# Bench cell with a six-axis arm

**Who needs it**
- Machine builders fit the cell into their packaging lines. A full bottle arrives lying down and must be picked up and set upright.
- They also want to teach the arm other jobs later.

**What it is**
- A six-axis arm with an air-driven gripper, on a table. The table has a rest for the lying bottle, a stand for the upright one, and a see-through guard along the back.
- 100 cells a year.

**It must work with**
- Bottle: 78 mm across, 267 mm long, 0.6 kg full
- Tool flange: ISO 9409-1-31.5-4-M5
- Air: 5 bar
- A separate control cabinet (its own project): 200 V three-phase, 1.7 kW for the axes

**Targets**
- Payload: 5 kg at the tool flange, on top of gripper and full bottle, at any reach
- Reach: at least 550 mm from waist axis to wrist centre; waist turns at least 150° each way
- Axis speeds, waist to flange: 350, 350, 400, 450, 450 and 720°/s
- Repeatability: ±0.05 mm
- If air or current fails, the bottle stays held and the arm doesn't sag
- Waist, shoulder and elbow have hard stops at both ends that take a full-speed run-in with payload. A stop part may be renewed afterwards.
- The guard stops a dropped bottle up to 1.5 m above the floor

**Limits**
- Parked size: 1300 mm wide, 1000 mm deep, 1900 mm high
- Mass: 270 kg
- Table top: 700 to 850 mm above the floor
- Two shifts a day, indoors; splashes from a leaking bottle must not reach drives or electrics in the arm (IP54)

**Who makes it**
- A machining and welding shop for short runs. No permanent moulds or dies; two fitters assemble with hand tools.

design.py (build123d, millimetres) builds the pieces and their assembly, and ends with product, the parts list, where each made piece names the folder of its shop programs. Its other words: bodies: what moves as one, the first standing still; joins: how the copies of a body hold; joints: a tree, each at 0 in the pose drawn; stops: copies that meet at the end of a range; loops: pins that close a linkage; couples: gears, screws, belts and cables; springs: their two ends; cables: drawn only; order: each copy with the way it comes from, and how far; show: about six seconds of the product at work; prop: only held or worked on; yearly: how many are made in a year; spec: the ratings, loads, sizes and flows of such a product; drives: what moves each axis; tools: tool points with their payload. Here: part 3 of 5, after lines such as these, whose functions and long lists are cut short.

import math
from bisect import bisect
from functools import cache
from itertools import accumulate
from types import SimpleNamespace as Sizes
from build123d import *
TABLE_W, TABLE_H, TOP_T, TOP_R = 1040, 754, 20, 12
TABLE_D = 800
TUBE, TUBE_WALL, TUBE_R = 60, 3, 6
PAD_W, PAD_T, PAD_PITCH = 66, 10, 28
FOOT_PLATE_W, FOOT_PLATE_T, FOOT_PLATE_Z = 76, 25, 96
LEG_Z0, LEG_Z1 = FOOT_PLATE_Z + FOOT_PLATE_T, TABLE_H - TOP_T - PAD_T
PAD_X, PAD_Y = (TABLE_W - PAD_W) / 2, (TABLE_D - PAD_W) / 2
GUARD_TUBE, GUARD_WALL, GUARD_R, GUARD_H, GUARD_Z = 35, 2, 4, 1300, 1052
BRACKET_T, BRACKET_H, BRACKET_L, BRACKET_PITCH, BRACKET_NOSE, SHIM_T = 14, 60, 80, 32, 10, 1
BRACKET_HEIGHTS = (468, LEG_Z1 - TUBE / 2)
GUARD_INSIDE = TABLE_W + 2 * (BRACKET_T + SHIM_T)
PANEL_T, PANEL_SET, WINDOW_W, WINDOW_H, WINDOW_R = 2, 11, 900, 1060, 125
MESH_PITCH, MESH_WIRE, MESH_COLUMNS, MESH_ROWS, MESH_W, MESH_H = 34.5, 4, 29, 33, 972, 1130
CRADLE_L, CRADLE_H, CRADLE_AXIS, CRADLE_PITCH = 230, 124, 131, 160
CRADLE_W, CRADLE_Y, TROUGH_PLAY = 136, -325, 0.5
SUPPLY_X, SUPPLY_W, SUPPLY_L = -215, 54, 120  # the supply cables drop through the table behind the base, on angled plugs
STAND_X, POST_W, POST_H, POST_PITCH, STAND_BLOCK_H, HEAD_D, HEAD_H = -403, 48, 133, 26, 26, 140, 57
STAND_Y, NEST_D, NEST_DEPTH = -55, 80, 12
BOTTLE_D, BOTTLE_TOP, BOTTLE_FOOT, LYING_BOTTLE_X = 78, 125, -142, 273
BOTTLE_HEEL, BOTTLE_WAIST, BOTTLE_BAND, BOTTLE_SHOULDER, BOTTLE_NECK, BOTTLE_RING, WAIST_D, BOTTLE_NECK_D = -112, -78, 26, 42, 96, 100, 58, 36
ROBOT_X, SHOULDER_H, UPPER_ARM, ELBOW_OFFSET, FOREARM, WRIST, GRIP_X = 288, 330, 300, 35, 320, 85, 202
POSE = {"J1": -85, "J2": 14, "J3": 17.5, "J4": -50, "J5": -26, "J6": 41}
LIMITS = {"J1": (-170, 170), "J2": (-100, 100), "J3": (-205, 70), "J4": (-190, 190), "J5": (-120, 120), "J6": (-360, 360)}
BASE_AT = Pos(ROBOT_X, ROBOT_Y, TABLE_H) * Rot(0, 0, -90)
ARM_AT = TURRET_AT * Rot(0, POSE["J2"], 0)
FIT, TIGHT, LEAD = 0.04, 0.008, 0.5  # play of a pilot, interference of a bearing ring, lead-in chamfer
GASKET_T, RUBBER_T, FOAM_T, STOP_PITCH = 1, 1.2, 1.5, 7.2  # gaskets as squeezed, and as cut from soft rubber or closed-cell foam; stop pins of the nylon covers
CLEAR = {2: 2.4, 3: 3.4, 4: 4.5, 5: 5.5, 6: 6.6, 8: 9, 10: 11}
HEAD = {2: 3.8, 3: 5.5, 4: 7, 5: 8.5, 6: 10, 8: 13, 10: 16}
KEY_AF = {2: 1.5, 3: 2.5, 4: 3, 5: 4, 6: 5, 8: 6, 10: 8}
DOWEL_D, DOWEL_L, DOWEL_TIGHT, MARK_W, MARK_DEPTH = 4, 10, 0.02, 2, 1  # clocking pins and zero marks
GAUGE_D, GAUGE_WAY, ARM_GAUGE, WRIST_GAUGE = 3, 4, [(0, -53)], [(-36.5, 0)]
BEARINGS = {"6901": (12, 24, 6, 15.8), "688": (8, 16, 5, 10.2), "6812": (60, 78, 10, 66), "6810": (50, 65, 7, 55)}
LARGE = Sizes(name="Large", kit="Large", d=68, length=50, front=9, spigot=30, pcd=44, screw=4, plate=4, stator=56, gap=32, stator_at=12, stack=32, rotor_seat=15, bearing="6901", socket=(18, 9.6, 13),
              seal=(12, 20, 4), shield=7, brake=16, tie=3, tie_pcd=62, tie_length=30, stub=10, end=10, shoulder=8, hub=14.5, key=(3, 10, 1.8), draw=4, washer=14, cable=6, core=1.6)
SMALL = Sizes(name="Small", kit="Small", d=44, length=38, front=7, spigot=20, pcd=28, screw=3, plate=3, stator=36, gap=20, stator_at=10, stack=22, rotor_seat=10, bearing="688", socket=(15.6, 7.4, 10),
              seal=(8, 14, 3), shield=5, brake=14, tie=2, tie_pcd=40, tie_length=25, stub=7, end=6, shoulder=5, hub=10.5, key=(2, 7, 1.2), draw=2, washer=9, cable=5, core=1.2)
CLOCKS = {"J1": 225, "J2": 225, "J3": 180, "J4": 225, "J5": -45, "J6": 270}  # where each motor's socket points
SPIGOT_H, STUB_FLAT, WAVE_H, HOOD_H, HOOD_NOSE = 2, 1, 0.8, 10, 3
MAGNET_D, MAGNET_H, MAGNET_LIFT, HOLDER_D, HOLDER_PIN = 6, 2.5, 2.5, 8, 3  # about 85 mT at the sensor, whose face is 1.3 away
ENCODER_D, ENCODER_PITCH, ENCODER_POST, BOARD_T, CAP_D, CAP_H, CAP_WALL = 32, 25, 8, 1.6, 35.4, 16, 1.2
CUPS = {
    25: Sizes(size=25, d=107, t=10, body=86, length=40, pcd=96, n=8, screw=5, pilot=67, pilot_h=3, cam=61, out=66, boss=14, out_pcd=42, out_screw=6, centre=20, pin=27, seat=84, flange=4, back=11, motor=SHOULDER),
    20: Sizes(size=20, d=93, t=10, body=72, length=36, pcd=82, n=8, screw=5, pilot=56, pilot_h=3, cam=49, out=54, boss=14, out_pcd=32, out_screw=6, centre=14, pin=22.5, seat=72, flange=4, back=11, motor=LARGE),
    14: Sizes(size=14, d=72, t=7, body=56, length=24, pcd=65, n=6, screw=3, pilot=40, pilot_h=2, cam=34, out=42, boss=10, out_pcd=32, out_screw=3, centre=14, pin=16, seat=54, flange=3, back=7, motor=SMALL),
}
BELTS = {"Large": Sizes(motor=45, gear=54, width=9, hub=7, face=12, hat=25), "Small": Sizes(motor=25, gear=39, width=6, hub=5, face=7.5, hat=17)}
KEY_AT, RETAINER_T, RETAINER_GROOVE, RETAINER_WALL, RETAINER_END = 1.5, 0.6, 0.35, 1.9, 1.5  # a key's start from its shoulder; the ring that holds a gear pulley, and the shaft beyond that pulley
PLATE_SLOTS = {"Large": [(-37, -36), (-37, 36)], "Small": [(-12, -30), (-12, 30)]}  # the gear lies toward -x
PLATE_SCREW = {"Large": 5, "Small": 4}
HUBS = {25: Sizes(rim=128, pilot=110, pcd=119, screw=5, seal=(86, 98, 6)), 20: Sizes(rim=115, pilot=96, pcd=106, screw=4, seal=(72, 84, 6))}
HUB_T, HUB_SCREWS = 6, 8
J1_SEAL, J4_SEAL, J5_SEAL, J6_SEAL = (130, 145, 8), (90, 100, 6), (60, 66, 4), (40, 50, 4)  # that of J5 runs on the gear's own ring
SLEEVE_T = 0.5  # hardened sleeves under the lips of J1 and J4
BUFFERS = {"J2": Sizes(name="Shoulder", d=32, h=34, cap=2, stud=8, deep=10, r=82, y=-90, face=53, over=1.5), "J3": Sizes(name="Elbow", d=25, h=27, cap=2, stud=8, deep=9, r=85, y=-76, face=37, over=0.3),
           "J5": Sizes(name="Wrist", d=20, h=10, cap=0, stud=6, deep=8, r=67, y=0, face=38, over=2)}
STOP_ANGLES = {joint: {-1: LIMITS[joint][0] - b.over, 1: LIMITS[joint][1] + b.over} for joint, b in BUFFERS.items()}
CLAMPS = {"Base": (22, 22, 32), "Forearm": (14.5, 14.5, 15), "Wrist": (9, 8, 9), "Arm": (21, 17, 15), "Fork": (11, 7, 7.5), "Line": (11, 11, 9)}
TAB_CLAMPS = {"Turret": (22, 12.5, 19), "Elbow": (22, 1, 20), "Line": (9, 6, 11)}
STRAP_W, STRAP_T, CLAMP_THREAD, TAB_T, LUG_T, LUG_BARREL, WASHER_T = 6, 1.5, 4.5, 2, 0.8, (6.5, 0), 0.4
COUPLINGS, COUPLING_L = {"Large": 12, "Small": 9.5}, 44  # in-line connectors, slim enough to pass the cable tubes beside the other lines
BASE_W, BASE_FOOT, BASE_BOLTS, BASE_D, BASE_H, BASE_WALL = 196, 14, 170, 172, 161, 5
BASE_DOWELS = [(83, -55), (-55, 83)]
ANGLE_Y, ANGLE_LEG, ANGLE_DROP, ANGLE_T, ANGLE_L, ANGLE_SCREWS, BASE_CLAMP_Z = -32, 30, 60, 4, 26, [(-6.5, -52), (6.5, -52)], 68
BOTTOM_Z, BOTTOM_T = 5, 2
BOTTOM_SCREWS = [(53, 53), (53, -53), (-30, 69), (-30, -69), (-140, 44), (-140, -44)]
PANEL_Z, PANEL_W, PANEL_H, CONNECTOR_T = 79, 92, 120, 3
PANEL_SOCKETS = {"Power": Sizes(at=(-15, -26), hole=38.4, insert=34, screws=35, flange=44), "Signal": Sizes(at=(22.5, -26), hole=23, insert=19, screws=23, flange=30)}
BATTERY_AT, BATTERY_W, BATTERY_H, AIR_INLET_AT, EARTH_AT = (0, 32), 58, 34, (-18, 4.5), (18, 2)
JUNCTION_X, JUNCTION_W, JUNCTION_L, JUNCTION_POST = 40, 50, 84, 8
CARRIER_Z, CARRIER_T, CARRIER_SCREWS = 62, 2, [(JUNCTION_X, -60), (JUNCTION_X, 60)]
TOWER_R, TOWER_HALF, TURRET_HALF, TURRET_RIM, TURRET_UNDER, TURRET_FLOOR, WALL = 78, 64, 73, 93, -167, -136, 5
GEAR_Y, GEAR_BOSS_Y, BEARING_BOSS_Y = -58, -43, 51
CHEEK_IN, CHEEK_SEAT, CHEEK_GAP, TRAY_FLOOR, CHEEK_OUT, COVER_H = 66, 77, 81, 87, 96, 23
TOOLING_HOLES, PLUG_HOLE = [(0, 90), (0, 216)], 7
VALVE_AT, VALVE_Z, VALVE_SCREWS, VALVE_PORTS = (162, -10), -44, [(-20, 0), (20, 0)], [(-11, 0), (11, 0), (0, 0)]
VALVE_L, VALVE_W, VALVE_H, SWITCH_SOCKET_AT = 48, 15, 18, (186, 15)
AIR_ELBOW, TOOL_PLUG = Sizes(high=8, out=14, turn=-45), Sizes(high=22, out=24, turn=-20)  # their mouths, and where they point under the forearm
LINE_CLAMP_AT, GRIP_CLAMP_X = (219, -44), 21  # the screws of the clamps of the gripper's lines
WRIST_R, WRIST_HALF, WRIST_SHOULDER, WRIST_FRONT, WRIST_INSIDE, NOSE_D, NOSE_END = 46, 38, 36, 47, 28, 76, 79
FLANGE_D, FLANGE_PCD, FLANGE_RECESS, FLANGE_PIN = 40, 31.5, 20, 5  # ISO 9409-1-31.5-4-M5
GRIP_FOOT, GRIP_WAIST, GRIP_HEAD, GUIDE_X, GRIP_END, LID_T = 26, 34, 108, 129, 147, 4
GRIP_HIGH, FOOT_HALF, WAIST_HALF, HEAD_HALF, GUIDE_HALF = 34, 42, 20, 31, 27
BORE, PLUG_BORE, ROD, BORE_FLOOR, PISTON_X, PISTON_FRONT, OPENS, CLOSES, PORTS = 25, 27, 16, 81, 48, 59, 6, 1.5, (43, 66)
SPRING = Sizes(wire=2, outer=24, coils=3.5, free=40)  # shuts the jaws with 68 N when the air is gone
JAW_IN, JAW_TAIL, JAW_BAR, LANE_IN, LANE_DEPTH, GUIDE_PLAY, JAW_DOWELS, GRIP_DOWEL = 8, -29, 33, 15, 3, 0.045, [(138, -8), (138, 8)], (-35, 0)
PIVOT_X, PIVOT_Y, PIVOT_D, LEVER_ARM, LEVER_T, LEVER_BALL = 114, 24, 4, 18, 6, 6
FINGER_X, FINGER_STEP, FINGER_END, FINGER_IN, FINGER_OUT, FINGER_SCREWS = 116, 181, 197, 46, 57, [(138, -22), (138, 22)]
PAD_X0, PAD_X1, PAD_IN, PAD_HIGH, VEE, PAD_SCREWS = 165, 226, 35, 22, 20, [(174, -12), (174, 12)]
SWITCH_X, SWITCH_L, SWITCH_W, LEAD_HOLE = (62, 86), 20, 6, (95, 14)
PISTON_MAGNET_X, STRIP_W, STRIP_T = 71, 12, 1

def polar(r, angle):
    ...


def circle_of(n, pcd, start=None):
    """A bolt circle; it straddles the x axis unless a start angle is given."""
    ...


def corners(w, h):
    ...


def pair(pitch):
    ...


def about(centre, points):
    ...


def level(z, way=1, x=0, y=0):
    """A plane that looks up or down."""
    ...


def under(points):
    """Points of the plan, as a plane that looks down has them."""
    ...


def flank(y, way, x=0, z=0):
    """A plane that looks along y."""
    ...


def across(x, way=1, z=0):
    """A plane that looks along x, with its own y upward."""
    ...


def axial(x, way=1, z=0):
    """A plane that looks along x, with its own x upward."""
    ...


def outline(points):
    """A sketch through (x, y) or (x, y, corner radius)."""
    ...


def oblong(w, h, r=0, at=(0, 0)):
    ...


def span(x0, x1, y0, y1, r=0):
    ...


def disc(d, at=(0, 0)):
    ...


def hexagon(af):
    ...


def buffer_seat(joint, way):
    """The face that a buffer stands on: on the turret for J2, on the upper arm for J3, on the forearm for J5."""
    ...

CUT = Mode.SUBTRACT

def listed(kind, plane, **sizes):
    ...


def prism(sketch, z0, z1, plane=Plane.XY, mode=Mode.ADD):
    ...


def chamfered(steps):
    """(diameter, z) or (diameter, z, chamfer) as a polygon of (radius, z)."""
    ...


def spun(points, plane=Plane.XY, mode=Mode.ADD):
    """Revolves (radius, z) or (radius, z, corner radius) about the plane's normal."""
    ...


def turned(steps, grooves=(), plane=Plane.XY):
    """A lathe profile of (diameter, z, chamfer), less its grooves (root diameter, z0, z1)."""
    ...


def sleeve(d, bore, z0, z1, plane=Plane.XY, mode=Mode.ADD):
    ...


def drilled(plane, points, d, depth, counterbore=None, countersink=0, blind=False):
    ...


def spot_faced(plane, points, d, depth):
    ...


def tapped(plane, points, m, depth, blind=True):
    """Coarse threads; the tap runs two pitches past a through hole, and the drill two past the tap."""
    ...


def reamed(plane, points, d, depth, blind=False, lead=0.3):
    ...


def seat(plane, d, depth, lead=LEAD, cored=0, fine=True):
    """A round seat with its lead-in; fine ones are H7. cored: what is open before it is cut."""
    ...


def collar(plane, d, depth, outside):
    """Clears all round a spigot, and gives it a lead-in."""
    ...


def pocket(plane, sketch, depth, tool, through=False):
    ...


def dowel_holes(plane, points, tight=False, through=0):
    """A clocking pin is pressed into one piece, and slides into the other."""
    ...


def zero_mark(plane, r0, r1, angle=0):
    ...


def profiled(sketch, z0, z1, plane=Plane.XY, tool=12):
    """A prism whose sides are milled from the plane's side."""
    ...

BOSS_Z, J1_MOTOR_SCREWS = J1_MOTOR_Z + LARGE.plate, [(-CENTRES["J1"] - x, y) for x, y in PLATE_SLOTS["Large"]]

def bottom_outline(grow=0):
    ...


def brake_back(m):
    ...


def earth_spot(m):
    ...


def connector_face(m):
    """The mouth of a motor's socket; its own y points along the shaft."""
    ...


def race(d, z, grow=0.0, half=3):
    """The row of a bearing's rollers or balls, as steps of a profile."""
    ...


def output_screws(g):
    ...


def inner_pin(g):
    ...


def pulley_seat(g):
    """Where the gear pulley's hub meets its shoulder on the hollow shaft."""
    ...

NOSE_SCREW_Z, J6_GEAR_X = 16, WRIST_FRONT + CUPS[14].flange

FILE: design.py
def make_wrist_nose():
    g, end = CUPS[14], NOSE_END - J6_GEAR_X
    with BuildPart() as nose:
        turned([(g.d + FIT, 0.3 - g.flange, 0.3), (NOSE_D, 0.3 - g.flange, LEAD), (NOSE_D, end, 1.5), (J6_SEAL[1], end, 0.3), (J6_SEAL[1], end - J6_SEAL[2]), (g.out + 3, end - J6_SEAL[2]),
                (g.out + 3, g.length - 2), (g.body + 0.6, g.length - 2), (g.body + 0.6, g.t), (g.d + FIT, g.t)])
        drilled(level(end), circle_of(g.n, g.pcd, 0), CLEAR[g.screw], end - g.t, (6, end - NOSE_SCREW_Z))
        zero_mark(level(end), J6_SEAL[1] / 2 + 2, NOSE_D / 2 - 4, 90)
    return nose.part


def make_tool_flange():
    """ISO 9409-1-31.5-4-M5."""
    g, face = CUPS[14], WRIST - J6_GEAR_X
    with BuildPart() as flange:
        turned([(0, g.length - 2), (g.centre - FIT, g.length - 2, 0.3), (g.centre - FIT, g.length), (FLANGE_D, g.length, LEAD), (FLANGE_D, face, 0.3), (0, face)])
        seat(level(face), FLANGE_RECESS, 4)
        drilled(level(face), output_screws(g), CLEAR[g.out_screw], face - g.length, (5.8, 4))
        dowel_holes(level(g.length, -1), [(-g.pin, 0)])
        zero_mark(level(face), FLANGE_D / 2 - 3, FLANGE_D / 2 + 2, 90)
        tapped(level(face), circle_of(4, FLANGE_PCD), 5, face - g.length, blind=False)
        reamed(level(face), [(FLANGE_PCD / 2, 0)], FLANGE_PIN, 6, blind=True)
    return flange.part


# ---------------------------------------------------------------- gripper
GRIP_SCREWS, LID_SCREWS, NECK_END, PLUG_PILOT, PLUG_RIM = corners(72, 44), corners(44, GRIP_HIGH + GUIDE_HALF), 16, 18, 34
PLUG_RING, PISTON_RING, ROD_RING = (23.5, 2), (21.5, 2), (13.5, 1.5)
RING_PLACES = {"plug": 34, "piston": PISTON_X + 5.5, "rod": 90}


def make_gripper_adapter():
    with BuildPart() as adapter:
        profiled(oblong(2 * FOOT_HALF, 2 * GRIP_HIGH, 8), NECK_END, GRIP_FOOT, across(0))
        prism(disc(60), -3, NECK_END, across(0))
        collar(axial(-3, -1), FLANGE_RECESS - FIT, 3, 112)
        collar(axial(0, -1), 58, NECK_END, 112)
        seat(axial(GRIP_FOOT), PLUG_PILOT, 3)
        drilled(axial(GRIP_FOOT), circle_of(4, FLANGE_PCD), CLEAR[5], GRIP_FOOT, (9.5, 14))
        tapped(across(GRIP_FOOT), GRIP_SCREWS, 4, GRIP_FOOT - NECK_END, blind=False)
        dowel_holes(across(GRIP_FOOT), [GRIP_DOWEL], tight=True)
        reamed(axial(0, -1), [(FLANGE_PCD / 2, 0)], FLANGE_PIN - 0.02, 6, blind=True)
        tapped(flank(-FOOT_HALF, -1), [(GRIP_CLAMP_X, -TAB_CLAMPS["Line"][2])], 4, 8)
    return adapter.part


def make_gripper_body():
    """Bores and guides are hard anodised, and get PTFE grease at assembly."""
    half = [(GRIP_FOOT, FOOT_HALF), (GRIP_WAIST, FOOT_HALF), (GRIP_WAIST, WAIST_HALF, 8.5), (GRIP_HEAD, WAIST_HALF, 8.5), (GRIP_HEAD, HEAD_HALF), (GRIP_END, HEAD_HALF)]
    with BuildPart() as body:
        profiled(outline(half + [(p[0], -p[1], *p[2:]) for p in half[::-1]]), -GRIP_HIGH, GRIP_HIGH, tool=16)
        seat(axial(GRIP_FOOT, -1), PLUG_RIM, 3)
        seat(axial(GRIP_FOOT + 3, -1), PLUG_BORE, PORTS[0] - GRIP_FOOT, 1)
        seat(axial(PORTS[0] + 3, -1), BORE, BORE_FLOOR - PORTS[0] - 3, 0.9)
        reamed(axial(BORE_FLOOR, -1), [(0, 0)], ROD, GUIDE_X - BORE_FLOOR)
        pocket(across(GRIP_END), oblong(2 * HEAD_HALF + 20, 2 * GUIDE_HALF, 8), GRIP_END - GUIDE_X, 16)
        for way in (1, -1):  # a lane for the tail of each jaw
            pocket(across(GUIDE_X), oblong(2 * HEAD_HALF + 14, GUIDE_HALF - LANE_IN, 5.5, (0, way * (GUIDE_HALF + LANE_IN) / 2)), LANE_DEPTH, 10)
        pocket(across(GUIDE_X), oblong(2 * HEAD_HALF + 8, LEVER_T + 0.1, 3), GUIDE_X - GRIP_HEAD + 1, 5)
        drilled(across(GRIP_FOOT, -1), GRIP_SCREWS, CLEAR[4], GRIP_WAIST - GRIP_FOOT)
        dowel_holes(across(GRIP_FOOT, -1), [(-GRIP_DOWEL[0], 0)], through=GRIP_WAIST - GRIP_FOOT)
        tapped(across(GRIP_END), LID_SCREWS, 3, 8)
        reamed(level(GRIP_HIGH), [(PIVOT_X, PIVOT_Y), (PIVOT_X, -PIVOT_Y)], PIVOT_D - 0.02, GRIP_HIGH + 9, blind=True)
        drilled(level(-GRIP_HIGH, -1), [(PIVOT_X, PIVOT_Y), (PIVOT_X, -PIVOT_Y)], 3, GRIP_HIGH - 9)  # to punch the pins out
        spot_faced(flank(-WAIST_HALF - 2, -1), [(PORTS[0], 0)], 10, 2)
        tapped(flank(-WAIST_HALF, -1), [(x, 0) for x in PORTS], 5, WAIST_HALF - BORE / 2 + 0.5, blind=False)
        pocket(flank(WAIST_HALF, 1), span(SWITCH_X[0] - 13, SWITCH_X[1] + 13, -SWITCH_W / 2, SWITCH_W / 2, 2.5), 4, 4)
        drilled(flank(-WAIST_HALF, -1), [LEAD_HOLE], 8, 2 * WAIST_HALF)
    return body.part


def ring_groove(ring, x):
    return ring[0], x - 0.7 * ring[1], x + 0.7 * ring[1]


def make_cylinder_plug():
    """Its rim is pressed in, and holds the spring until the adapter backs it."""
    with BuildPart() as plug:
        turned([(0, GRIP_FOOT - 2.5), (PLUG_PILOT - FIT, GRIP_FOOT - 2.5, LEAD), (PLUG_PILOT - FIT, GRIP_FOOT), (PLUG_RIM + 0.03, GRIP_FOOT, 0.3), (PLUG_RIM + 0.03, GRIP_FOOT + 3, 0.3), (PLUG_BORE - FIT, GRIP_FOOT + 3),
                (PLUG_BORE - FIT, PORTS[0] - 3, 1), (ROD, PORTS[0] - 3), (ROD, PISTON_X - CLOSES, LEAD), (0, PISTON_X - CLOSES)], [ring_groove(PLUG_RING, RING_PLACES["plug"])])
    return plug.part


def make_piston():
    front, tip = BORE_FLOOR - OPENS, PIVOT_X + 7
    with BuildPart() as piston:
        turned([(0, PISTON_X), (BORE - 0.1, PISTON_X, LEAD), (BORE - 0.1, PISTON_FRONT, LEAD), (ROD + 3, PISTON_FRONT), (ROD + 3, front, 0.3), (ROD - 0.08, front), (ROD - 0.08, tip, 1), (0, tip)],
               [ring_groove(PISTON_RING, RING_PLACES["piston"]), ring_groove(ROD_RING, RING_PLACES["rod"]), (5.5, PIVOT_X - LEVER_BALL / 2 - 0.03, PIVOT_X + LEVER_BALL / 2 + 0.03)])
        spot_faced(level(PISTON_X, -1), [(0, 0)], 10.1, PISTON_MAGNET_X + 1.5 - PISTON_X)
    return piston.part


def make_closing_spring():
    return make_ring(SPRING.outer - 2 * SPRING.wire, SPRING.outer, BORE_FLOOR - PISTON_FRONT)


def make_lever():
    with BuildSketch() as crank:
        Circle(5.5)
        for angle in (0, -90):
            add(disc(LEVER_BALL, polar(LEVER_ARM, angle)))
            add(outline([(0, -3.2), (LEVER_ARM, -1.2), (LEVER_ARM, 1.2), (0, 3.2)]).rotate(Axis.Z, angle))
        fillet([v for v in crank.vertices() if 0 < max(v.X, -v.Y) < LEVER_ARM - 1], 1.6)
    with BuildPart() as lever:
        profiled(crank.sketch.face(), -LEVER_T / 2, LEVER_T / 2, tool=3)
        reamed(level(LEVER_T / 2), [(0, 0)], PIVOT_D + FIT, LEVER_T)
    return lever.part

def make_jaw():
    """Its tail runs past the other jaw, so that it is guided across the whole body."""
    back, front, side, high = GUIDE_X - LANE_DEPTH + GUIDE_PLAY, GRIP_END - GUIDE_PLAY, LEVER_BALL / 2 + 0.03, GUIDE_HALF - GUIDE_PLAY
    lane = LANE_IN + GUIDE_PLAY
    with BuildPart() as jaw:
        profiled(outline([(FINGER_IN, -high, 1), (FINGER_IN, high, 1), (JAW_TAIL, high, 2), (JAW_TAIL, lane, 2), (JAW_IN, lane, 6.5), (JAW_IN, -8, 2), (JAW_BAR, -8, 6.5), (JAW_BAR, -high, 1)]), back, front, across(0))
        pocket(across(back, -1), span(-FINGER_IN - 8, 8, -high - 8, lane, 6.5), LANE_DEPTH, 12)
        pocket(across(back + LANE_DEPTH, -1), span(-PIVOT_Y - side, side - PIVOT_Y, -5.6, 5.6, 2.1), 7, 4)  # for the lever's end
        tapped(flank(FINGER_IN, 1), FINGER_SCREWS, 5, 12)
        dowel_holes(flank(FINGER_IN, 1), JAW_DOWELS, tight=True)
    return jaw.part


def make_gripper_lid():
    with BuildPart() as lid:
        prism(oblong(2 * HEAD_HALF, 2 * GRIP_HIGH + 2, 2), 0, LID_T)
        drilled(level(LID_T), LID_SCREWS, CLEAR[3], LID_T)
    return lid.part


def make_finger():
    with BuildPart() as finger:
        profiled(outline([(FINGER_X, FINGER_IN, 1), (FINGER_END, FINGER_IN, 1), (FINGER_END, FINGER_IN + 4, 1), (FINGER_STEP + 8, FINGER_IN + 5, 9), (FINGER_STEP, FINGER_OUT, 2), (FINGER_X, FINGER_OUT, 1)]),
                 -GRIP_HIGH, GRIP_HIGH, tool=16)
        drilled(flank(FINGER_OUT, 1), FINGER_SCREWS, CLEAR[5], FINGER_OUT - FINGER_IN, (11, 5.5))
        tapped(flank(FINGER_IN, -1), PAD_SCREWS, 4, 7)
        dowel_holes(flank(FINGER_IN, -1), JAW_DOWELS)
    return finger.part


def make_finger_pad():
    apex = (BOTTLE_D / 2 + STRIP_T) / math.cos(math.radians(VEE))
    half = (apex - PAD_IN) / math.tan(math.radians(VEE))
    with BuildPart() as pad:
        profiled(outline([(PAD_X0, PAD_IN, 1), (GRIP_X - half, PAD_IN), (GRIP_X, apex, 9), (GRIP_X + half, PAD_IN), (PAD_X1, PAD_IN, 1), (PAD_X1, FINGER_IN, 3), (PAD_X0, FINGER_IN, 1)]), -PAD_HIGH, PAD_HIGH, tool=16)
        drilled(flank(PAD_IN, -1), PAD_SCREWS, CLEAR[4], FINGER_IN - PAD_IN, (8, 4.5))
    return pad.part


def make_grip_strip():
    with BuildPart() as strip:
        prism(oblong(STRIP_W, 2 * PAD_HIGH - 4, 1), 0, STRIP_T)
    return strip.part


# ---------------------------------------------------------------- plates and electrics of the base
JUNCTION_HOLES = corners(JUNCTION_W - 8, JUNCTION_L - 8)
BATTERY_SCREWS = pair(BATTERY_W + 10)


def make_bottom_plate():
    plan = bottom_outline()
    with BuildPart() as plate:
        prism(plan, 0, BOTTOM_T)
        drilled(level(BOTTOM_T), BOTTOM_SCREWS, CLEAR[4], BOTTOM_T)
    return plate.part


def make_board_carrier():
    """Stays in the base, with the board's plugs looking down, when the bottom plate comes off."""
    ear = CARRIER_SCREWS[1][1]
    half = [(JUNCTION_W / 2, JUNCTION_L / 2 + 1, 3), (3, ear + 4.5, 4), (-7, ear + 4.5, 4), (-JUNCTION_W / 2, JUNCTION_L / 2 + 1, 3)]
    with BuildPart() as carrier:
        prism(outline(half + [(x, -y, r) for x, y, r in half[::-1]]), 0, CARRIER_T)
        prism(oblong(JUNCTION_W - 20, JUNCTION_L - 24, 6), 0, CARRIER_T, mode=CUT)
        drilled(level(CARRIER_T), [(0, -ear), (0, ear)], CLEAR[4], CARRIER_T)
        reamed(level(CARRIER_T), JUNCTION_HOLES, 4.2, CARRIER_T)
    return carrier.part


def make_junction_board():
    with BuildPart() as board:
        prism(oblong(JUNCTION_W, JUNCTION_L), 0, BOARD_T)
        drilled(level(BOARD_T), JUNCTION_HOLES, 3.2, BOARD_T)
    return board.part


def make_connector_plate():
    top = level(CONNECTOR_T)
    with BuildPart() as plate:
        prism(oblong(PANEL_W, PANEL_H, 5), 0, CONNECTOR_T)
        drilled(top, corners(PANEL_W - 10, PANEL_H - 10), CLEAR[4], CONNECTOR_T)
        for s in PANEL_SOCKETS.values():
            drilled(top, [s.at], s.hole, CONNECTOR_T)
        prism(oblong(BATTERY_W + 0.6, BATTERY_H + 0.6, 2, BATTERY_AT), 0, CONNECTOR_T, mode=CUT)
        tapped(top, [p for s in PANEL_SOCKETS.values() for p in about(s.at, corners(s.screws, s.screws))] + about(BATTERY_AT, BATTERY_SCREWS), 3, CONNECTOR_T, blind=False)
        drilled(top, [AIR_INLET_AT], 10.4, CONNECTOR_T)
        tapped(top, [EARTH_AT], 4, CONNECTOR_T, blind=False)
    return plate.part


def make_plate_gasket(w, h):
    with BuildPart() as gasket:
        prism(oblong(w - 11, h - 11, 12.5), 0, FOAM_T)
        prism(oblong(w - 20, h - 20, 8), 0, FOAM_T, mode=CUT)
    return gasket.part


def make_clamp_angle():
    """Hangs under the deck, and holds the harness below the waist."""
    with BuildPart() as angle:
        prism(outline([(0, 0), (ANGLE_LEG, 0), (ANGLE_LEG, ANGLE_T), (ANGLE_T, ANGLE_T), (ANGLE_T, ANGLE_DROP), (0, ANGLE_DROP)]), -ANGLE_L / 2, ANGLE_L / 2)
        drilled(flank(0, -1), [(ANGLE_Y - y, x) for x, y in ANGLE_SCREWS], CLEAR[PLATE_SCREW["Large"]], ANGLE_T)
        drilled(across(0, -1), [(BASE_CLAMP_Z - BOSS_Z, 0)], CLEAR[4], ANGLE_T)
    return angle.part


def make_panel_socket(s):
    with BuildPart() as socket:
        prism(oblong(s.flange, s.flange, 3), 0, 2)
        turned([(0, -12), (s.hole - 0.6, -12, LEAD), (s.hole - 0.6, 16, LEAD), (s.insert, 16, LEAD), (s.insert, 4), (0, 4)])
        prism(oblong(2, 2.4, 0, (0, s.insert / 2)), 4, 15)  # the plug's key
        drilled(level(2), corners(s.screws, s.screws), CLEAR[3], 2)
    return socket.part


def make_earth_lug():
    with BuildPart() as lug:
        prism(span(-4, 9, -4, 4, 3), 0, LUG_T)
        prism(disc(3.5, LUG_BARREL), LUG_T, 7)
        drilled(level(LUG_T), [(0, 0)], 4.3, LUG_T)
    return lug.part


def make_battery_box():
    with BuildPart() as box:
        prism(oblong(BATTERY_W, BATTERY_H, 2), -24, 8)
        prism(oblong(BATTERY_W + 18, BATTERY_H + 4, 3), 0, 2)
        drilled(level(2), BATTERY_SCREWS, CLEAR[3], 2)
    return box.part


def make_valve():
    with BuildPart() as valve:
        prism(oblong(VALVE_L, VALVE_W, 2), 0, VALVE_H)
        sleeve(8, 4.1, VALVE_H, VALVE_H + 2)
        tapped(level(0, -1), VALVE_SCREWS, 3, 8)
        drilled(level(0, -1), VALVE_PORTS, 3, 6)
    return valve.part


def make_valve_gasket():
    with BuildPart() as gasket:
        prism(oblong(VALVE_L, VALVE_W, 2), 0, RUBBER_T)
        drilled(level(RUBBER_T), VALVE_SCREWS + VALVE_PORTS, CLEAR[3], RUBBER_T)
    return gasket.part


def make_silencer():
    with BuildPart() as silencer:
        prism(hexagon(8), 0, 3)
        sleeve(6.5, 0, 3, 5)
        sleeve(5, 2.5, -3.5, 0)
    return silencer.part


def make_air_union():
    with BuildPart() as union:
        prism(hexagon(14), 0, 4)
        sleeve(10, 0, -16, 11)
        sleeve(4.1, 0, -16, 11, mode=CUT)
    return union.part


def make_air_fitting():
    with BuildPart() as fitting:
        prism(hexagon(8), 0, 5)
        sleeve(8, 0, 5, 14)
        sleeve(5, 0, -3.5, 0)
        sleeve(2.5, 0, -3.5, 14, mode=CUT)
    return fitting.part


def make_air_elbow():
    with BuildPart() as fitting:
        prism(hexagon(8), 0, 3)
        sleeve(7.8, 0, 3, AIR_ELBOW.high + 4.5)
        sleeve(7.6, 0, 0, AIR_ELBOW.out, across(0, 1, AIR_ELBOW.high))
        sleeve(5, 0, -3.5, 0)
        sleeve(2.5, 0, -3.5, AIR_ELBOW.high + 2, mode=CUT)
        sleeve(2.4, 0, 0, AIR_ELBOW.out, across(0, 1, AIR_ELBOW.high), CUT)
    return fitting.part


def make_tool_socket():
    with BuildPart() as socket:
        prism(hexagon(17), 0, 3)
        turned([(0, -12), (12, -12, LEAD), (12, 0), (14, 0), (14, 10, 0.3), (12, 10), (12, 4), (0, 4)])
    return socket.part


def make_tool_plug():
    """IEC 61076-2-101, angled; its nut is drawn plain"""
    with BuildPart() as plug_:
        turned([(0, 4.5), (12, 4.5, LEAD), (12, 10), (14.5, 10, LEAD), (14.5, 16, LEAD), (13, 16), (13, TOOL_PLUG.high + 6, 2), (0, TOOL_PLUG.high + 6)])
        sleeve(10, 0, 0, TOOL_PLUG.out, across(0, 1, TOOL_PLUG.high))
    return plug_.part


def make_coupling(size):
    """Plug and socket, mated."""
    d, end = COUPLINGS[size], COUPLING_L / 2
    with BuildPart() as coupling:
        turned([(0, -end), (d - 3, -end), (d, 6 - end), (d, end - 6), (d - 3, end), (0, end)], [(d - 1, -0.5, 0.5)])
    return coupling.part


def make_piston_switch():
    with BuildPart() as switch:
        prism(oblong(SWITCH_L, SWITCH_W, 1), 0, 4.5)
        prism(disc(3, (-6, 0)), 4.5, 5)  # its lamp, over the sensing point
    return switch.part


# ---------------------------------------------------------------- table, guard and fixtures
def square_tube(width, wall, r, length):
    prism(oblong(width, width, r), -length / 2, length / 2)
    prism(oblong(width - 2 * wall, width - 2 * wall, r - wall), -length / 2, length / 2, mode=CUT)
    listed("saw", Plane.XY, width=width, wall=wall, r=r, length=length)


def make_leg():
    with BuildPart() as leg:
        square_tube(TUBE, TUBE_WALL, TUBE_R, LEG_Z1 - LEG_Z0)
    return leg.part


def make_rail(across_legs):
    with BuildPart() as rail:
        square_tube(TUBE, TUBE_WALL, TUBE_R, across_legs - 2 * TUBE)
        drilled(across(-TUBE / 2, -1), [(0, 0)], 4, TUBE_WALL)  # vent
    return rail.part


def make_foot_plate():
    with BuildPart() as plate:
        prism(oblong(FOOT_PLATE_W, FOOT_PLATE_W, 8), 0, FOOT_PLATE_T)
        tapped(level(FOOT_PLATE_T), [(0, 0)], 16, FOOT_PLATE_T, blind=False)
    return plate.part


def make_top_pad():
    with BuildPart() as pad:
        prism(oblong(PAD_W, PAD_W, TUBE_R), 0, PAD_T)
        tapped(level(PAD_T), pair(PAD_PITCH), 8, PAD_T, blind=False)
    return pad.part


def make_guard_bracket():
    with BuildPart() as bracket:
        prism(span(-BRACKET_H / 2, BRACKET_H / 2, -BRACKET_NOSE, BRACKET_L - BRACKET_NOSE, 6), -BRACKET_T / 2, BRACKET_T / 2)
        tapped(level(BRACKET_T / 2), pair(BRACKET_PITCH), 8, BRACKET_T, blind=False)
    return bracket.part


def make_guard_shim():  # its thickness is chosen to suit the two weldments
    with BuildPart() as shim:
        prism(oblong(BRACKET_H, 2 * BRACKET_NOSE, 6), 0, SHIM_T)
        drilled(level(SHIM_T), pair(BRACKET_PITCH), CLEAR[8], SHIM_T)
    return shim.part


def on_table(points):
    return [tuple((BASE_AT * Pos(*p)).position)[:2] for p in points]


TOP_SCREWS = [p for spot in corners(2 * PAD_X, 2 * PAD_Y) for p in about(spot, pair(PAD_PITCH))]
FIXTURE_SCREWS = about((ROBOT_X, CRADLE_Y), pair(CRADLE_PITCH)) + about((STAND_X, STAND_Y), pair(POST_PITCH))


def make_table_top():
    hatch = bottom_outline(1.5)
    with BuildPart() as top:
        prism(oblong(TABLE_W, TABLE_D, TOP_R), -TOP_T, 0)
        prism(hatch, -TOP_T, 0, Plane(BASE_AT).offset(-TABLE_H), CUT)  # the bottom plate and the J1 motor come out through it
        prism(oblong(SUPPLY_W, SUPPLY_L, 25, (SUPPLY_X, 0)), -TOP_T, 0, Plane(BASE_AT).offset(-TABLE_H), CUT)
        drilled(level(0), TOP_SCREWS, CLEAR[8], TOP_T, countersink=17.9)
        drilled(level(-TOP_T, -1), under(FIXTURE_SCREWS), CLEAR[8], TOP_T, countersink=17.9)
        tapped(level(0), on_table(corners(BASE_BOLTS, BASE_BOLTS)), 10, TOP_T, blind=False)
        reamed(level(0), on_table(BASE_DOWELS), 7.97, TOP_T)
    return top.part


GUARD_SCREWS = [(0, z - GUARD_Z + dz) for z in BRACKET_HEIGHTS for dz, _ in pair(BRACKET_PITCH)]


def make_guard_post():
    with BuildPart() as post:
        square_tube(GUARD_TUBE, GUARD_WALL, GUARD_R, GUARD_H)
        drilled(across(-GUARD_TUBE / 2, -1), GUARD_SCREWS, CLEAR[8], GUARD_WALL)
        drilled(across(GUARD_TUBE / 2), GUARD_SCREWS, HEAD[8] + 2, GUARD_WALL)
    return post.part


def make_guard_rail():
    with BuildPart() as rail:
        square_tube(GUARD_TUBE, GUARD_WALL, GUARD_R, GUARD_INSIDE)
        drilled(across(-GUARD_TUBE / 2, -1), [(0, 0)], 4, GUARD_WALL)  # vent
    return rail.part


def make_guard_panel():
    with BuildPart() as panel:
        prism(oblong(GUARD_INSIDE, GUARD_H - 2 * GUARD_TUBE, 2), -PANEL_T, 0)
        prism(oblong(WINDOW_W, WINDOW_H, WINDOW_R), -PANEL_T, 0, mode=CUT)
    return panel.part


def make_mesh():
    r = MESH_WIRE / 2
    upright = [Solid.make_cylinder(r, MESH_H, flank(-MESH_H / 2, 1, (k - (MESH_COLUMNS - 1) / 2) * MESH_PITCH, r)) for k in range(MESH_COLUMNS)]
    lying = [Solid.make_cylinder(r, MESH_W, Plane((-MESH_W / 2, (k - (MESH_ROWS - 1) / 2) * MESH_PITCH, 3 * r - 0.6), (0, 0, 1), (1, 0, 0))) for k in range(MESH_ROWS)]
    with BuildPart() as mesh:
        add(upright + lying)
    return mesh.part


def trough_profile():
    """The bottle's shape with a little play: shoulder and waist place it, and it lies only one way round."""
    r, neck = BOTTLE_D / 2 + 2 * TROUGH_PLAY, BOTTLE_NECK_D / 2 + 2 * TROUGH_PLAY
    return [(0, BOTTLE_FOOT - 20), (r, BOTTLE_FOOT - 20), (r, BOTTLE_HEEL - 1, 12), (WAIST_D / 2 + 2 * TROUGH_PLAY, BOTTLE_WAIST, 69), (r, -BOTTLE_SHOULDER, 12),
            (r, BOTTLE_SHOULDER - 2.5, 40), (neck, BOTTLE_NECK, 11), (neck, BOTTLE_TOP + 10), (0, BOTTLE_TOP + 10)]


def make_cradle():
    with BuildPart() as cradle:
        prism(oblong(CRADLE_L, CRADLE_W), 0, CRADLE_H)
        spun(trough_profile(), across(LYING_BOTTLE_X - ROBOT_X, -1, CRADLE_AXIS + TROUGH_PLAY), CUT)
        pocket(level(CRADLE_H, 1, LYING_BOTTLE_X - ROBOT_X), oblong(2 * PAD_HIGH + 6, CRADLE_W - 16, 8.5), 22, 16)  # room for the open jaws
        tapped(level(0, -1), pair(CRADLE_PITCH), 8, 24)
    return cradle.part


def make_stand_post():
    with BuildPart() as post:
        prism(oblong(POST_W, POST_W), 0, POST_H)
        tapped(level(0, -1), pair(POST_PITCH), 8, 24)
        tapped(level(POST_H), pair(POST_PITCH), 8, 24)
    return post.part


def make_stand_block():
    with BuildPart() as block:
        prism(oblong(POST_W, POST_W), 0, STAND_BLOCK_H)
        drilled(level(STAND_BLOCK_H), pair(POST_PITCH), CLEAR[8], STAND_BLOCK_H)
    return block.part


def make_stand_head():
    with BuildPart() as head:
        turned([(0, 0), (HEAD_D, 0, 1), (HEAD_D, HEAD_H, 1), (0, HEAD_H)])
        seat(level(HEAD_H), NEST_D, NEST_DEPTH, 2, fine=False)
        drilled(level(HEAD_H - NEST_DEPTH), pair(POST_PITCH), CLEAR[8], HEAD_H - NEST_DEPTH, (15, HEAD_H - NEST_DEPTH - 16))
    return head.part


def make_bottle():
    r, neck = BOTTLE_D / 2, BOTTLE_NECK_D / 2
    with BuildPart() as bottle:
        spun([(0, BOTTLE_FOOT), (r - 4, BOTTLE_FOOT, 8), (r, BOTTLE_HEEL), (r - 1, BOTTLE_HEEL), (WAIST_D / 2, BOTTLE_WAIST, 70), (r - 2.5, -BOTTLE_SHOULDER), (r - 1.5, -BOTTLE_SHOULDER),
              (r + 0.5, -BOTTLE_BAND), (r, -BOTTLE_BAND), (r, BOTTLE_BAND), (r + 0.5, BOTTLE_BAND), (r - 1, BOTTLE_SHOULDER, 60), (neck, BOTTLE_NECK, 12),
              (neck, BOTTLE_RING), (22.5, BOTTLE_RING), (22.5, BOTTLE_RING + 2), (17, BOTTLE_RING + 2), (17, BOTTLE_TOP - 2), (0, BOTTLE_TOP - 2)])
        for k in range(5):  # petaloid foot
            prism(outline([(-9, -1), (0, 17, 3), (9, -1), (9, -20), (-9, -20)]), -10, 50, Plane(Rot(0, 0, 72 * k) * Pos(18, 0, BOTTLE_FOOT - 2) * Rot(0, -32, 0) * across(0).location), CUT)
        for k in range(-3, 4):  # flutes of the grip
            add(Solid.make_torus(74.4, 3, Plane(Rot(0, 0, 165 + 14 * k) * flank(0, 1, 107.5, BOTTLE_WAIST).location)), mode=CUT)
    return bottle.part


def make_bottle_cap():
    with BuildPart() as cap:
        spun([(0, BOTTLE_TOP), (21, BOTTLE_TOP, 3), (21, 104), (17, 104), (17, BOTTLE_TOP - 2), (0, BOTTLE_TOP - 2)])
    return cap.part


# ---------------------------------------------------------------- standard parts
FOOT_NUT_Z, FOOT_STEM_Z = 36, 140


def make_levelling_foot():
    with BuildPart() as foot:
        spun([(0, 0), (52, 0), (52, 12), (35, FOOT_NUT_Z), (8, FOOT_NUT_Z), (8, FOOT_STEM_Z), (0, FOOT_STEM_Z)])
        prism(hexagon(27), FOOT_NUT_Z, FOOT_NUT_Z + 14)
    return foot.part


def make_nut(m, af, height):
    with BuildPart() as nut:
        prism(hexagon(af), 0, height)
        sleeve(m, 0, 0, height, mode=CUT)
    return nut.part


def make_screw(m, length, head="cap"):
    """ISO 4762 (cap), ISO 7380 (button) or ISO 10642 (countersunk)."""
    steps, top = {"cap": ([(m, 0), (HEAD[m], 0), (HEAD[m], m, m / 10)], m), "button": ([(m, 0), (1.9 * m, 0), (1.8 * m, 0.2 * m), (0.9 * m, 0.55 * m)], 0.55 * m),
                  "countersunk": ([(m, -0.62 * m), (2.24 * m, 0)], 0)}[head]
    with BuildPart() as screw:
        spun(chamfered([(0, -length), (m, -length, m / 10), *steps, (0, top)]))
        prism(hexagon(KEY_AF[m] if head == "cap" else 0.63 * m), top - 0.4 * m, top, mode=CUT)
    return screw.part


def make_ring(bore, outside, width):
    """Washers, dowels, magnets and standoffs."""
    with BuildPart() as ring:
        sleeve(outside, bore, 0, width)
    return ring.part


def make_diamond_pin():
    """Relieved along x, toward the other dowel."""
    with BuildPart() as pin:
        sleeve(8, 0, 0, 20)
        for way in (1, -1):
            prism(outline([(way * 2.8, 0), (way * 0.4, 4.5), (way * 5, 4.5), (way * 5, -4.5), (way * 0.4, -4.5)]), 12, 20, mode=CUT)
    return pin.part


def make_set_screw(m, length):
    with BuildPart() as screw:
        spun(chamfered([(0, -length), (m, -length, 0.6), (m, 0), (0, 0)]))
        prism(hexagon(m / 2), -0.6 * m, 0, mode=CUT)
    return screw.part


def make_retaining_ring(g):
    bore = g.shaft - 2 * RETAINER_GROOVE
    with BuildPart() as ring:
        sleeve(bore + 2 * RETAINER_WALL, bore, 0, RETAINER_T)
        prism(span(0, g.shaft, -1, 1), 0, RETAINER_T, mode=CUT)
    return ring.part


def make_inner_ring(size):
    bore, _, width, land = BEARINGS[size]
    with BuildPart() as ring:
        turned([(bore, 0, 0.3), (land, 0), *race(land, width / 2, half=0.4), (land, width), (bore, width, 0.3)])
    return ring.part


def make_outer_ring(size):
    _, outside, width, land = BEARINGS[size]
    with BuildPart() as ring:
        lip = outside - (land - BEARINGS[size][0])
        turned([(outside, 0, 0.3), (outside, width, 0.3), (lip, width), (lip, width - 0.3), (land + 0.06, width - 0.3), *race(land, width / 2, 0.03, 0.4)[::-1], (land + 0.06, 0.3), (lip, 0.3), (lip, 0)])
    return ring.part


def make_lip_seal(bore, outside, width):  # the lip as the shaft has stretched it
    with BuildPart() as seal:
        turned([(outside + 0.2, 0, 0.3), (outside + 0.2, width, 0.3), (bore + 1, width), (bore, width / 3), (bore + 1.6, width / 4), (bore + 2.4, width - 1), (outside - 2, width - 1), (outside - 2, 0)])
    return seal.part


def make_o_ring(bore, cord):
    with BuildPart() as ring:
        Torus((bore + cord) / 2, cord / 2)
    return ring.part


def make_tube_cap():
    inside = GUARD_TUBE - 2 * GUARD_WALL + 0.4
    with BuildPart() as cap:
        prism(oblong(GUARD_TUBE, GUARD_TUBE, GUARD_R), 0, 1.5)
        prism(oblong(inside, inside, GUARD_R), -12, 0)
        prism(oblong(inside - 4, inside - 4, 2), -12, 0, mode=CUT)
    return cap.part


def strap(where):
    """The loop round the harness, which runs along y."""
    w, h, high = CLAMPS[where]
    prism(oblong(w + 2 * STRAP_T, h + 2 * STRAP_T, min(w, h) / 2 + STRAP_T - 0.2), -STRAP_W / 2, STRAP_W / 2, flank(0, 1, z=high))
    prism(oblong(w, h, min(w, h) / 2 - 0.2), -STRAP_W, STRAP_W, flank(0, 1, z=high), CUT)


def make_harness_clip(where):
    _, h, high = CLAMPS[where]
    with BuildPart() as clip:
        turned([(0, -4), (PLUG_HOLE + 0.9, -4, LEAD), (PLUG_HOLE + 0.9, 0), (14, 0), (14, 2, 1), (5, 2), (5, high - h / 2 - 0.5), (0, high - h / 2 - 0.5)])
        strap(where)
    return clip.part


def make_harness_clamp(where):
    _, h, high = CLAMPS[where]
    with BuildPart() as clamp:
        prism(hexagon(8), 0, high - h / 2 - 0.3)
        strap(where)
        sleeve(4, 0, 0, CLAMP_THREAD, mode=CUT)
    return clamp.part


def make_tab_clamp(where):
    d, high, reach = TAB_CLAMPS[where]
    with BuildPart() as clamp:
        prism(span(-4, 4, -4, reach, 3.5), 0, TAB_T)
        prism(disc(d + 2 * STRAP_T - 0.1, (reach, high)), -STRAP_W / 2, STRAP_W / 2, across(0))
        prism(disc(d, (reach, high)), -STRAP_W, STRAP_W, across(0), CUT)
        drilled(level(TAB_T), [(0, 0)], CLEAR[4], TAB_T)
    return clamp.part


def make_line_guide():
    _, h, high = CLAMPS["Line"]
    with BuildPart() as guide:
        prism(oblong(28, 28, 3), 0, 1.5)
        prism(oblong(8, STRAP_W - 1), 0, high - h / 2 - 0.3)
        strap("Line")
    return guide.part


def make_buffer(b):
    with BuildPart() as buffer:
        turned([(0, -b.deep), (b.stud, -b.deep, LEAD), (b.stud, 0), (b.d, 0), (b.d, b.h, 1), (0, b.h)])
    return buffer.part


def make_wear_sleeve(seal, length):
    with BuildPart() as ring:
        turned([(seal[0] - 2 * SLEEVE_T, 0), (seal[0], 0), (seal[0], length, 0.3), (seal[0] - 2 * SLEEVE_T, length)])
    return ring.part


def make_table_grommet():
    with BuildPart() as grommet:
        prism(oblong(SUPPLY_W + 6, SUPPLY_L + 6, 28), 0, 2)
        prism(oblong(SUPPLY_W + 0.4, SUPPLY_L + 0.4, 25.2), -TOP_T, 0)
        prism(oblong(SUPPLY_W - 4, SUPPLY_L - 4, 23), -TOP_T, 2, mode=CUT)
    return grommet.part


def make_hole_plug(hole):
    with BuildPart() as plug:
        turned([(0, -4), (hole * 1.13, -4, LEAD), (hole * 1.13, 0), (hole + 2.5, 0), (hole + 2.5, 1, 0.4), (0, 1)])
    return plug.part


# ---------------------------------------------------------------- where each copy sits, and in which order it goes in
PLACES, BODIES, JOINS, JOINTS, COUPLES, DRIVES, ORDER = {}, {"frame": []}, [], [], [], [], []
# Every screw of the arm and the gripper, the earth screws apart, goes in with locking and sealing compound; the flanges of bulkhead, seal ring and nose and the base's bottom plate get liquid gasket.
SCREW_KINDS = {"cap": ("Screw", "ISO4762"), "button": ("Button screw", "ISO7380"), "countersunk": ("Countersunk screw", "ISO10642")}
SCREWS, MOTOR_AT, SOCKETS, END_STOPS = {}, {}, {}, []
UP, DOWN, AHEAD, BACK, NEAR, FAR = (0, 0, 1), (0, 0, -1), (1, 0, 0), (-1, 0, 0), (0, 1, 0), (0, -1, 0)
# The shoulder holds its load at low speed: its motor gives 1.91 x 100 x 0.7 = 134 N m without end, and its gear allows an average of 140.
# So does the elbow, with 1.27 x 80 x 0.7 = 71 N m and an average of about 61.
RATINGS = {"J1": (82, 178, 350, 80), "J2": (130, 204, 350, 100), "J3": (60, 96, 400, 80), "J4": (18, 44, 450, 50), "J5": (18, 44, 450, 50), "J6": (7, 23, 720, 50)}


def point(frame, *xyz):
    return [round(v, 3) for v in (frame * Pos(*(xyz or (0, 0, 0)))).position]


def heading(frame, way=UP):
    return [round(v, 6) for v in ((frame * Pos(*way)).position - frame.position).normalized()]


def copy_of(piece, body, place):
    PLACES.setdefault(piece, []).append(place)
    name = f"{piece}-{len(PLACES[piece])}"
    BODIES.setdefault(body, []).append(name)
    return name


class Bench:
    """The steps of one group that is built aside, or of the cell itself."""

    def __init__(self, name=None):
        self.name, self.steps = name, [] if name else ORDER

    def step(self, names, frame, way=UP, travel=60):
        self.steps.append({"put": names, **({"from": heading(frame, way), "travel": travel} if any("put" in s for s in self.steps) else {})})

    def put(self, piece, body, place, way=UP, travel=60, join=None):
        name = copy_of(piece, body, place)
        self.step([name], place, way, travel)
        if join:
            JOINS.extend([name, other, join[0]] for other in join[1:])
        return name

    def put_each(self, piece, body, frame, points, way=UP, travel=60, join=None):
        names = [copy_of(piece, body, frame * Pos(*p)) for p in points]
        self.step(names, frame, way, travel)
        if join:
            JOINS.extend([name, join[1], join[0]] for name in names)
        return names

    def screws(self, m, length, body, frame, points=((0, 0),), head="cap", travel=0):
        word, standard = SCREW_KINDS[head]
        SCREWS[f"{word} M{m}x{length}"] = f"{standard} M{m}x{length}"
        return self.put_each(f"{word} M{m}x{length}", body, frame, points, travel=travel or length + 15)

    def by_way_of(self, frame, *moves):
        """The last piece came round corners: its moves, from its place outward."""
        self.steps[-1] = {"put": self.steps[-1]["put"], "path": [point(Rot(*frame.orientation), *move) for move in moves]}

    def dowels(self, body, face, points, pressed_in):
        self.put_each("Clocking pin", body, face * Pos(0, 0, -DOWEL_L / 2), points, travel=40, join=("press", pressed_in))

    def bearing(self, size, outer_body, inner_body, place, way=UP, travel=60):
        rings = copy_of(f"Bearing {size} outer", outer_body, place), copy_of(f"Bearing {size} inner", inner_body, place)
        self.step(list(rings), place, way, travel)
        return rings

    def take(self, group, frame, way=UP, travel=150):
        self.steps.append({"group": group.name, "steps": group.steps})
        self.step([f"@{group.name}"], frame, way, travel)


def on(frame, plane):
    return frame * plane.location


def hinge(name, parent, child, frame):
    JOINTS.append({"name": name, "type": "hinge", "on": parent, "moves": child, "at": point(frame), "axis": heading(frame), **({"range": [a - POSE[name] for a in LIMITS[name]]} if name in LIMITS else {})})


def motor(joint, m, body, at):
    """A servo motor with brake and encoder, built on the bench."""
    bench, rotor, turning, size, kit = Bench(f"{joint} motor"), Bench(f"{joint} rotor set"), f"{joint} rotor", m.name, m.kit
    rear, back = SPIGOT_H - m.length - BEARINGS[m.bearing][2], on(at, level(brake_back(m), -1))
    MOTOR_AT[joint] = (m, body, at)
    housing = bench.put(f"{size} motor housing", body, at)
    stator = bench.put(f"{size} stator", body, at, DOWN, join=("glue", housing))
    SOCKETS[joint] = bench.put(f"{kit} motor socket", body, on(at, connector_face(m)), FAR, join=("glue", housing))
    shaft = rotor.put(f"{kit} motor shaft", turning, at)
    magnets = rotor.put(f"{size} rotor", turning, at, UP, 80, ("glue", shaft))
    for z, way in ((-m.front, UP), (rear, DOWN)):
        outer, inner = rotor.bearing(m.bearing, body, turning, at * Pos(0, 0, z), way)
        JOINS.extend([[inner, shaft, "press"]] + [[outer, housing, "glue"]] * (way == UP))
    bench.take(rotor, at, DOWN, 90)
    bench.put(f"{kit} shaft seal", body, on(at, level(SPIGOT_H, -1)), DOWN, join=("press", housing))  # its lip faces the gear's grease
    shield, earth = Bench(f"{joint} shield set"), at * Pos(*earth_spot(m), SPIGOT_H - m.length)
    shield.put(f"{size} end shield", body, at)
    shield.put("Motor earth lug", body, earth)
    shield.put("Motor earth screw", body, earth * Pos(0, 0, 0.5))
    bench.put(f"{kit} wave washer", body, at * Pos(0, 0, rear - WAVE_H), DOWN)
    bench.take(shield, at, DOWN, 60)
    bench.step([copy_of(f"{size} brake", body, at), copy_of(f"{size} brake disc", turning, at)], at, DOWN)
    bench.screws(m.tie, m.tie_length, body, back, circle_of(4, m.tie_pcd))
    holder = bench.put("Magnet holder", turning, back, join=("glue", shaft))
    bench.put("Encoder magnet", turning, back * Pos(0, 0, MAGNET_LIFT), join=("glue", holder))
    bench.put("Encoder board", body, back * Pos(0, 0, ENCODER_POST))
    cap = bench.put("Encoder cap", body, back)
    bench.screws(2, 10, body, back * Pos(0, 0, CAP_H - 2.2), circle_of(2, ENCODER_PITCH))
    bench.put("Encoder plug", body, back, AHEAD, join=("press", cap))
    bench.put(f"{kit} key", turning, at, NEAR, 15, ("press", shaft))
    hinge(turning, body, turning, at)
    rated, peak, speed, _ = RATINGS[joint]
    DRIVES.append({"joint": joint, "by": [stator, magnets], "rated": rated, "peak": peak, "speed": speed, "brake": True})
    return bench


def plug_in(where, joint):
    m, body, at = MOTOR_AT[joint]
    where.put(f"{m.kit} motor plug", body, on(at, connector_face(m)), join=("snap", SOCKETS[joint]))


def buffers(joint, body, frame, striker):
    """Screwed in by hand on the built arm."""
    for way, angle in STOP_ANGLES[joint].items():
        buffer = CELL.put(f"{BUFFERS[joint].name} buffer", body, on(frame, buffer_seat(joint, way)))
        if joint == "J2":
            CELL.by_way_of(frame, tuple(buffer_seat(joint, way).z_dir * (BUFFERS[joint].deep + 0.5)), (0, -60, 0))
        END_STOPS.append({"joint": joint, "at": angle - POSE[joint], "between": [striker, buffer]})


def tab_clamp(where, body, place):
    CELL.put(f"{where} clamp", body, place)
    CELL.screws(4, 8, body, place * Pos(0, 0, TAB_T), travel=60)


def draw_screw(bench, joint):
    m, _, at = MOTOR_AT[joint]
    end = at * Pos(0, 0, m.shoulder + m.hub)
    bench.put(f"{m.kit} end washer", f"{joint} rotor", end)
    bench.screws(m.draw, 2 * m.draw + 2, f"{joint} rotor", end * Pos(0, 0, 1))


def inline_drive(joint, g, body, output_body, at, output_at, sense):
    """Motor, adapter and cup-type unit on one axis. sense: 1 if the unit's output points along the joint's axis."""
    m, turned_by, adapter = g.motor, Rot(0, 0, CLOCKS[joint]), at * Rot(0, 0, CLOCKS[joint] % 90)
    bench = motor(joint, m, body, at * Pos(0, 0, -g.back) * turned_by)
    bench.put(f"{joint} motor adapter", body, adapter)
    bench.screws(m.screw, 4 * m.screw - 4, body, adapter * Pos(0, 0, m.plate - g.back), circle_of(4, m.pcd), "button" if m is SMALL else "cap")
    cam = bench.put(f"{joint} wave generator", f"{joint} rotor", at * turned_by)
    draw_screw(bench, joint)
    CELL.take(bench, at, travel=170)
    gear, output = Bench(f"{joint} gear"), copy_of(f"{joint} flexspline", output_body, output_at)
    gear.step([copy_of(f"{joint} circular spline", body, at), output], at)
    gear.put(f"O ring {g.pilot + 6}", body, at * Pos(0, 0, 0.4), DOWN, 15)
    gear.dowels(output_body, output_at * Pos(0, 0, g.length), [(-g.pin, 0)], output)
    CELL.take(gear, at, travel=70)
    COUPLES.append({"follows": f"{joint} rotor", "drive": joint, "ratio": -sense * RATINGS[joint][3], "between": [cam, output], "unit": True})

def hollow_gear(joint, g, outer, inner, at, inner_at):
    """A hat-type unit with its pulley and its cable tube; outer and inner are the bodies of its rings."""
    m, bench, turning = LARGE if g.size == 25 else SMALL, Bench(f"{joint} gear"), f"{joint} input"
    belt, hub = BELTS[m.name], on(at, pulley_seat(g))
    rings = [copy_of(f"Hollow {g.size} flexspline", outer, at), copy_of(f"Hollow {g.size} circular spline", inner, inner_at)]
    cam = copy_of(f"Hollow {g.size} wave generator", turning, at)
    bench.step([*rings, cam], at)
    bench.put(f"{m.name} key", turning, hub * Pos(0, (g.shaft - m.end) / 2, -m.shoulder), NEAR, 15, ("press", cam))
    bench.pulley = bench.put(f"{m.name} gear pulley", turning, hub, join=("glue", cam))  # retaining compound takes up the play, so that the key doesn't fret
    bench.put(f"{m.name} retaining ring", turning, hub * Pos(0, 0, belt.hub + belt.face), travel=15, join=("snap", cam))
    bench.put(f"O ring {g.o_ring}", inner, inner_at * Pos(0, 0, g.length - 0.4))
    bench.dowels(inner, inner_at * Pos(0, 0, g.length), inner_pin(g), rings[1])
    if joint == "J1":
        bench.put("J1 cable tube", outer, at, DOWN, 80)
    if joint == "J4":
        bench.put("J4 cable tube", inner, on(inner_at, level(g.length, -1)), DOWN)
    waist, ratio = joint == "J1", RATINGS[joint][3]  # the waist is driven by the flexspline, the wrist axes by the circular spline
    hinge(turning, inner if waist else outer, turning, at * Rot(180, 0, 0))
    COUPLES.append({"follows": turning, "drive": joint, "ratio": -ratio if waist else -ratio - 1, "between": [cam, rings[not waist]], "unit": True})
    return bench


def belt_drive(where, joint, m, body, at, gear_pulley, way, screw_length):
    """A motor on its slotted plate, and its belt. way: the side of the plate from which motor and screws come."""
    turning, shaft = f"{joint} rotor", at * Rot(0, 0, CLOCKS[joint])
    bench = motor(joint, m, body, shaft)
    bench.put(f"{m.name} motor plate", body, at)
    bench.screws(m.screw, 4 * m.screw - 4, body, shaft * Pos(0, 0, m.plate), circle_of(4, m.pcd), "button")
    pulley = bench.put(f"{m.name} motor pulley", turning, shaft * Pos(0, 0, m.shoulder))
    draw_screw(bench, joint)
    belt = copy_of(f"{joint} belt", body, at * Pos(0, 0, m.shoulder + m.hub / 2))
    bench.steps.append({"put": [belt], "in_place": "threaded"})  # over the free end of the shaft; the gear's pulley has no flange, and slides into it
    where.take(bench, at, way)
    where.screws(PLATE_SCREW[m.name], screw_length, body, on(at, level(m.plate) if way == UP else level(0, -1)), PLATE_SLOTS[m.name])
    COUPLES.append({"follows": turning, "drive": f"{joint} input", "between": [pulley, gear_pulley], "belt": belt})
    plug_in(where, joint)


def arm_joint(joint, g, body, frame, height, sense):
    """Drive, hub and trunnion of the shoulder or the elbow."""
    hub, arm = HUBS[g.size], ARM_AT * Pos(0, 0, height)
    at, out = on(frame, flank(GEAR_Y, -1)), on(arm, flank(GEAR_Y, -1))
    inline_drive(joint, g, body, "upper arm", at, out, sense)
    CELL.screws(g.screw, 25, body, at * Pos(0, 0, g.t), circle_of(g.n, g.pcd), travel=60)
    CELL.dowels("upper arm", on(arm, flank(-CHEEK_SEAT, -1)), [(hub.pcd / 2, 0)], "Upper arm-1")
    bench = Bench(f"{joint} hub set")
    dish = bench.put(f"{joint} hub", "upper arm", out)
    bench.put(f"{joint} lip seal", "upper arm", out * Pos(0, 0, CHEEK_SEAT + GEAR_Y - 3), DOWN, join=("press", dish))
    CELL.take(bench, out, travel=50)
    CELL.screws(g.out_screw, 14, "upper arm", out * Pos(0, 0, g.length + HUB_T), output_screws(g))
    CELL.screws(hub.screw, 16, "upper arm", on(arm, flank(-CHEEK_SEAT - HUB_T, -1)), circle_of(HUB_SCREWS, hub.pcd))
    trunnion(joint, "Arm trunnion", "6812", "upper arm", body, on(arm, flank(0, 1)), TOWER_HALF, (*ARM_GAUGE[0], CHEEK_SEAT + HUB_T))
    CELL.screws(HUBS[20].screw, 16, "upper arm", on(arm, flank(CHEEK_SEAT + HUB_T, 1)), circle_of(HUB_SCREWS, HUBS[20].pcd))
    plug_in(CELL, joint)


def trunnion(joint, piece, size, body, housing, at, half, gauge):
    """The support bearing is pressed on its trunnion, and goes in and out with it through the cheek."""
    bench = Bench(f"{joint} trunnion set")
    stub = bench.put(piece, body, at)
    JOINS.append([bench.bearing(size, housing, body, at * Pos(0, 0, half - BEARINGS[size][2]), DOWN)[1], stub, "press"])
    bench.put("Gauge plug", body, at * Pos(*gauge), join=("press", stub))
    CELL.take(bench, at, travel=60)
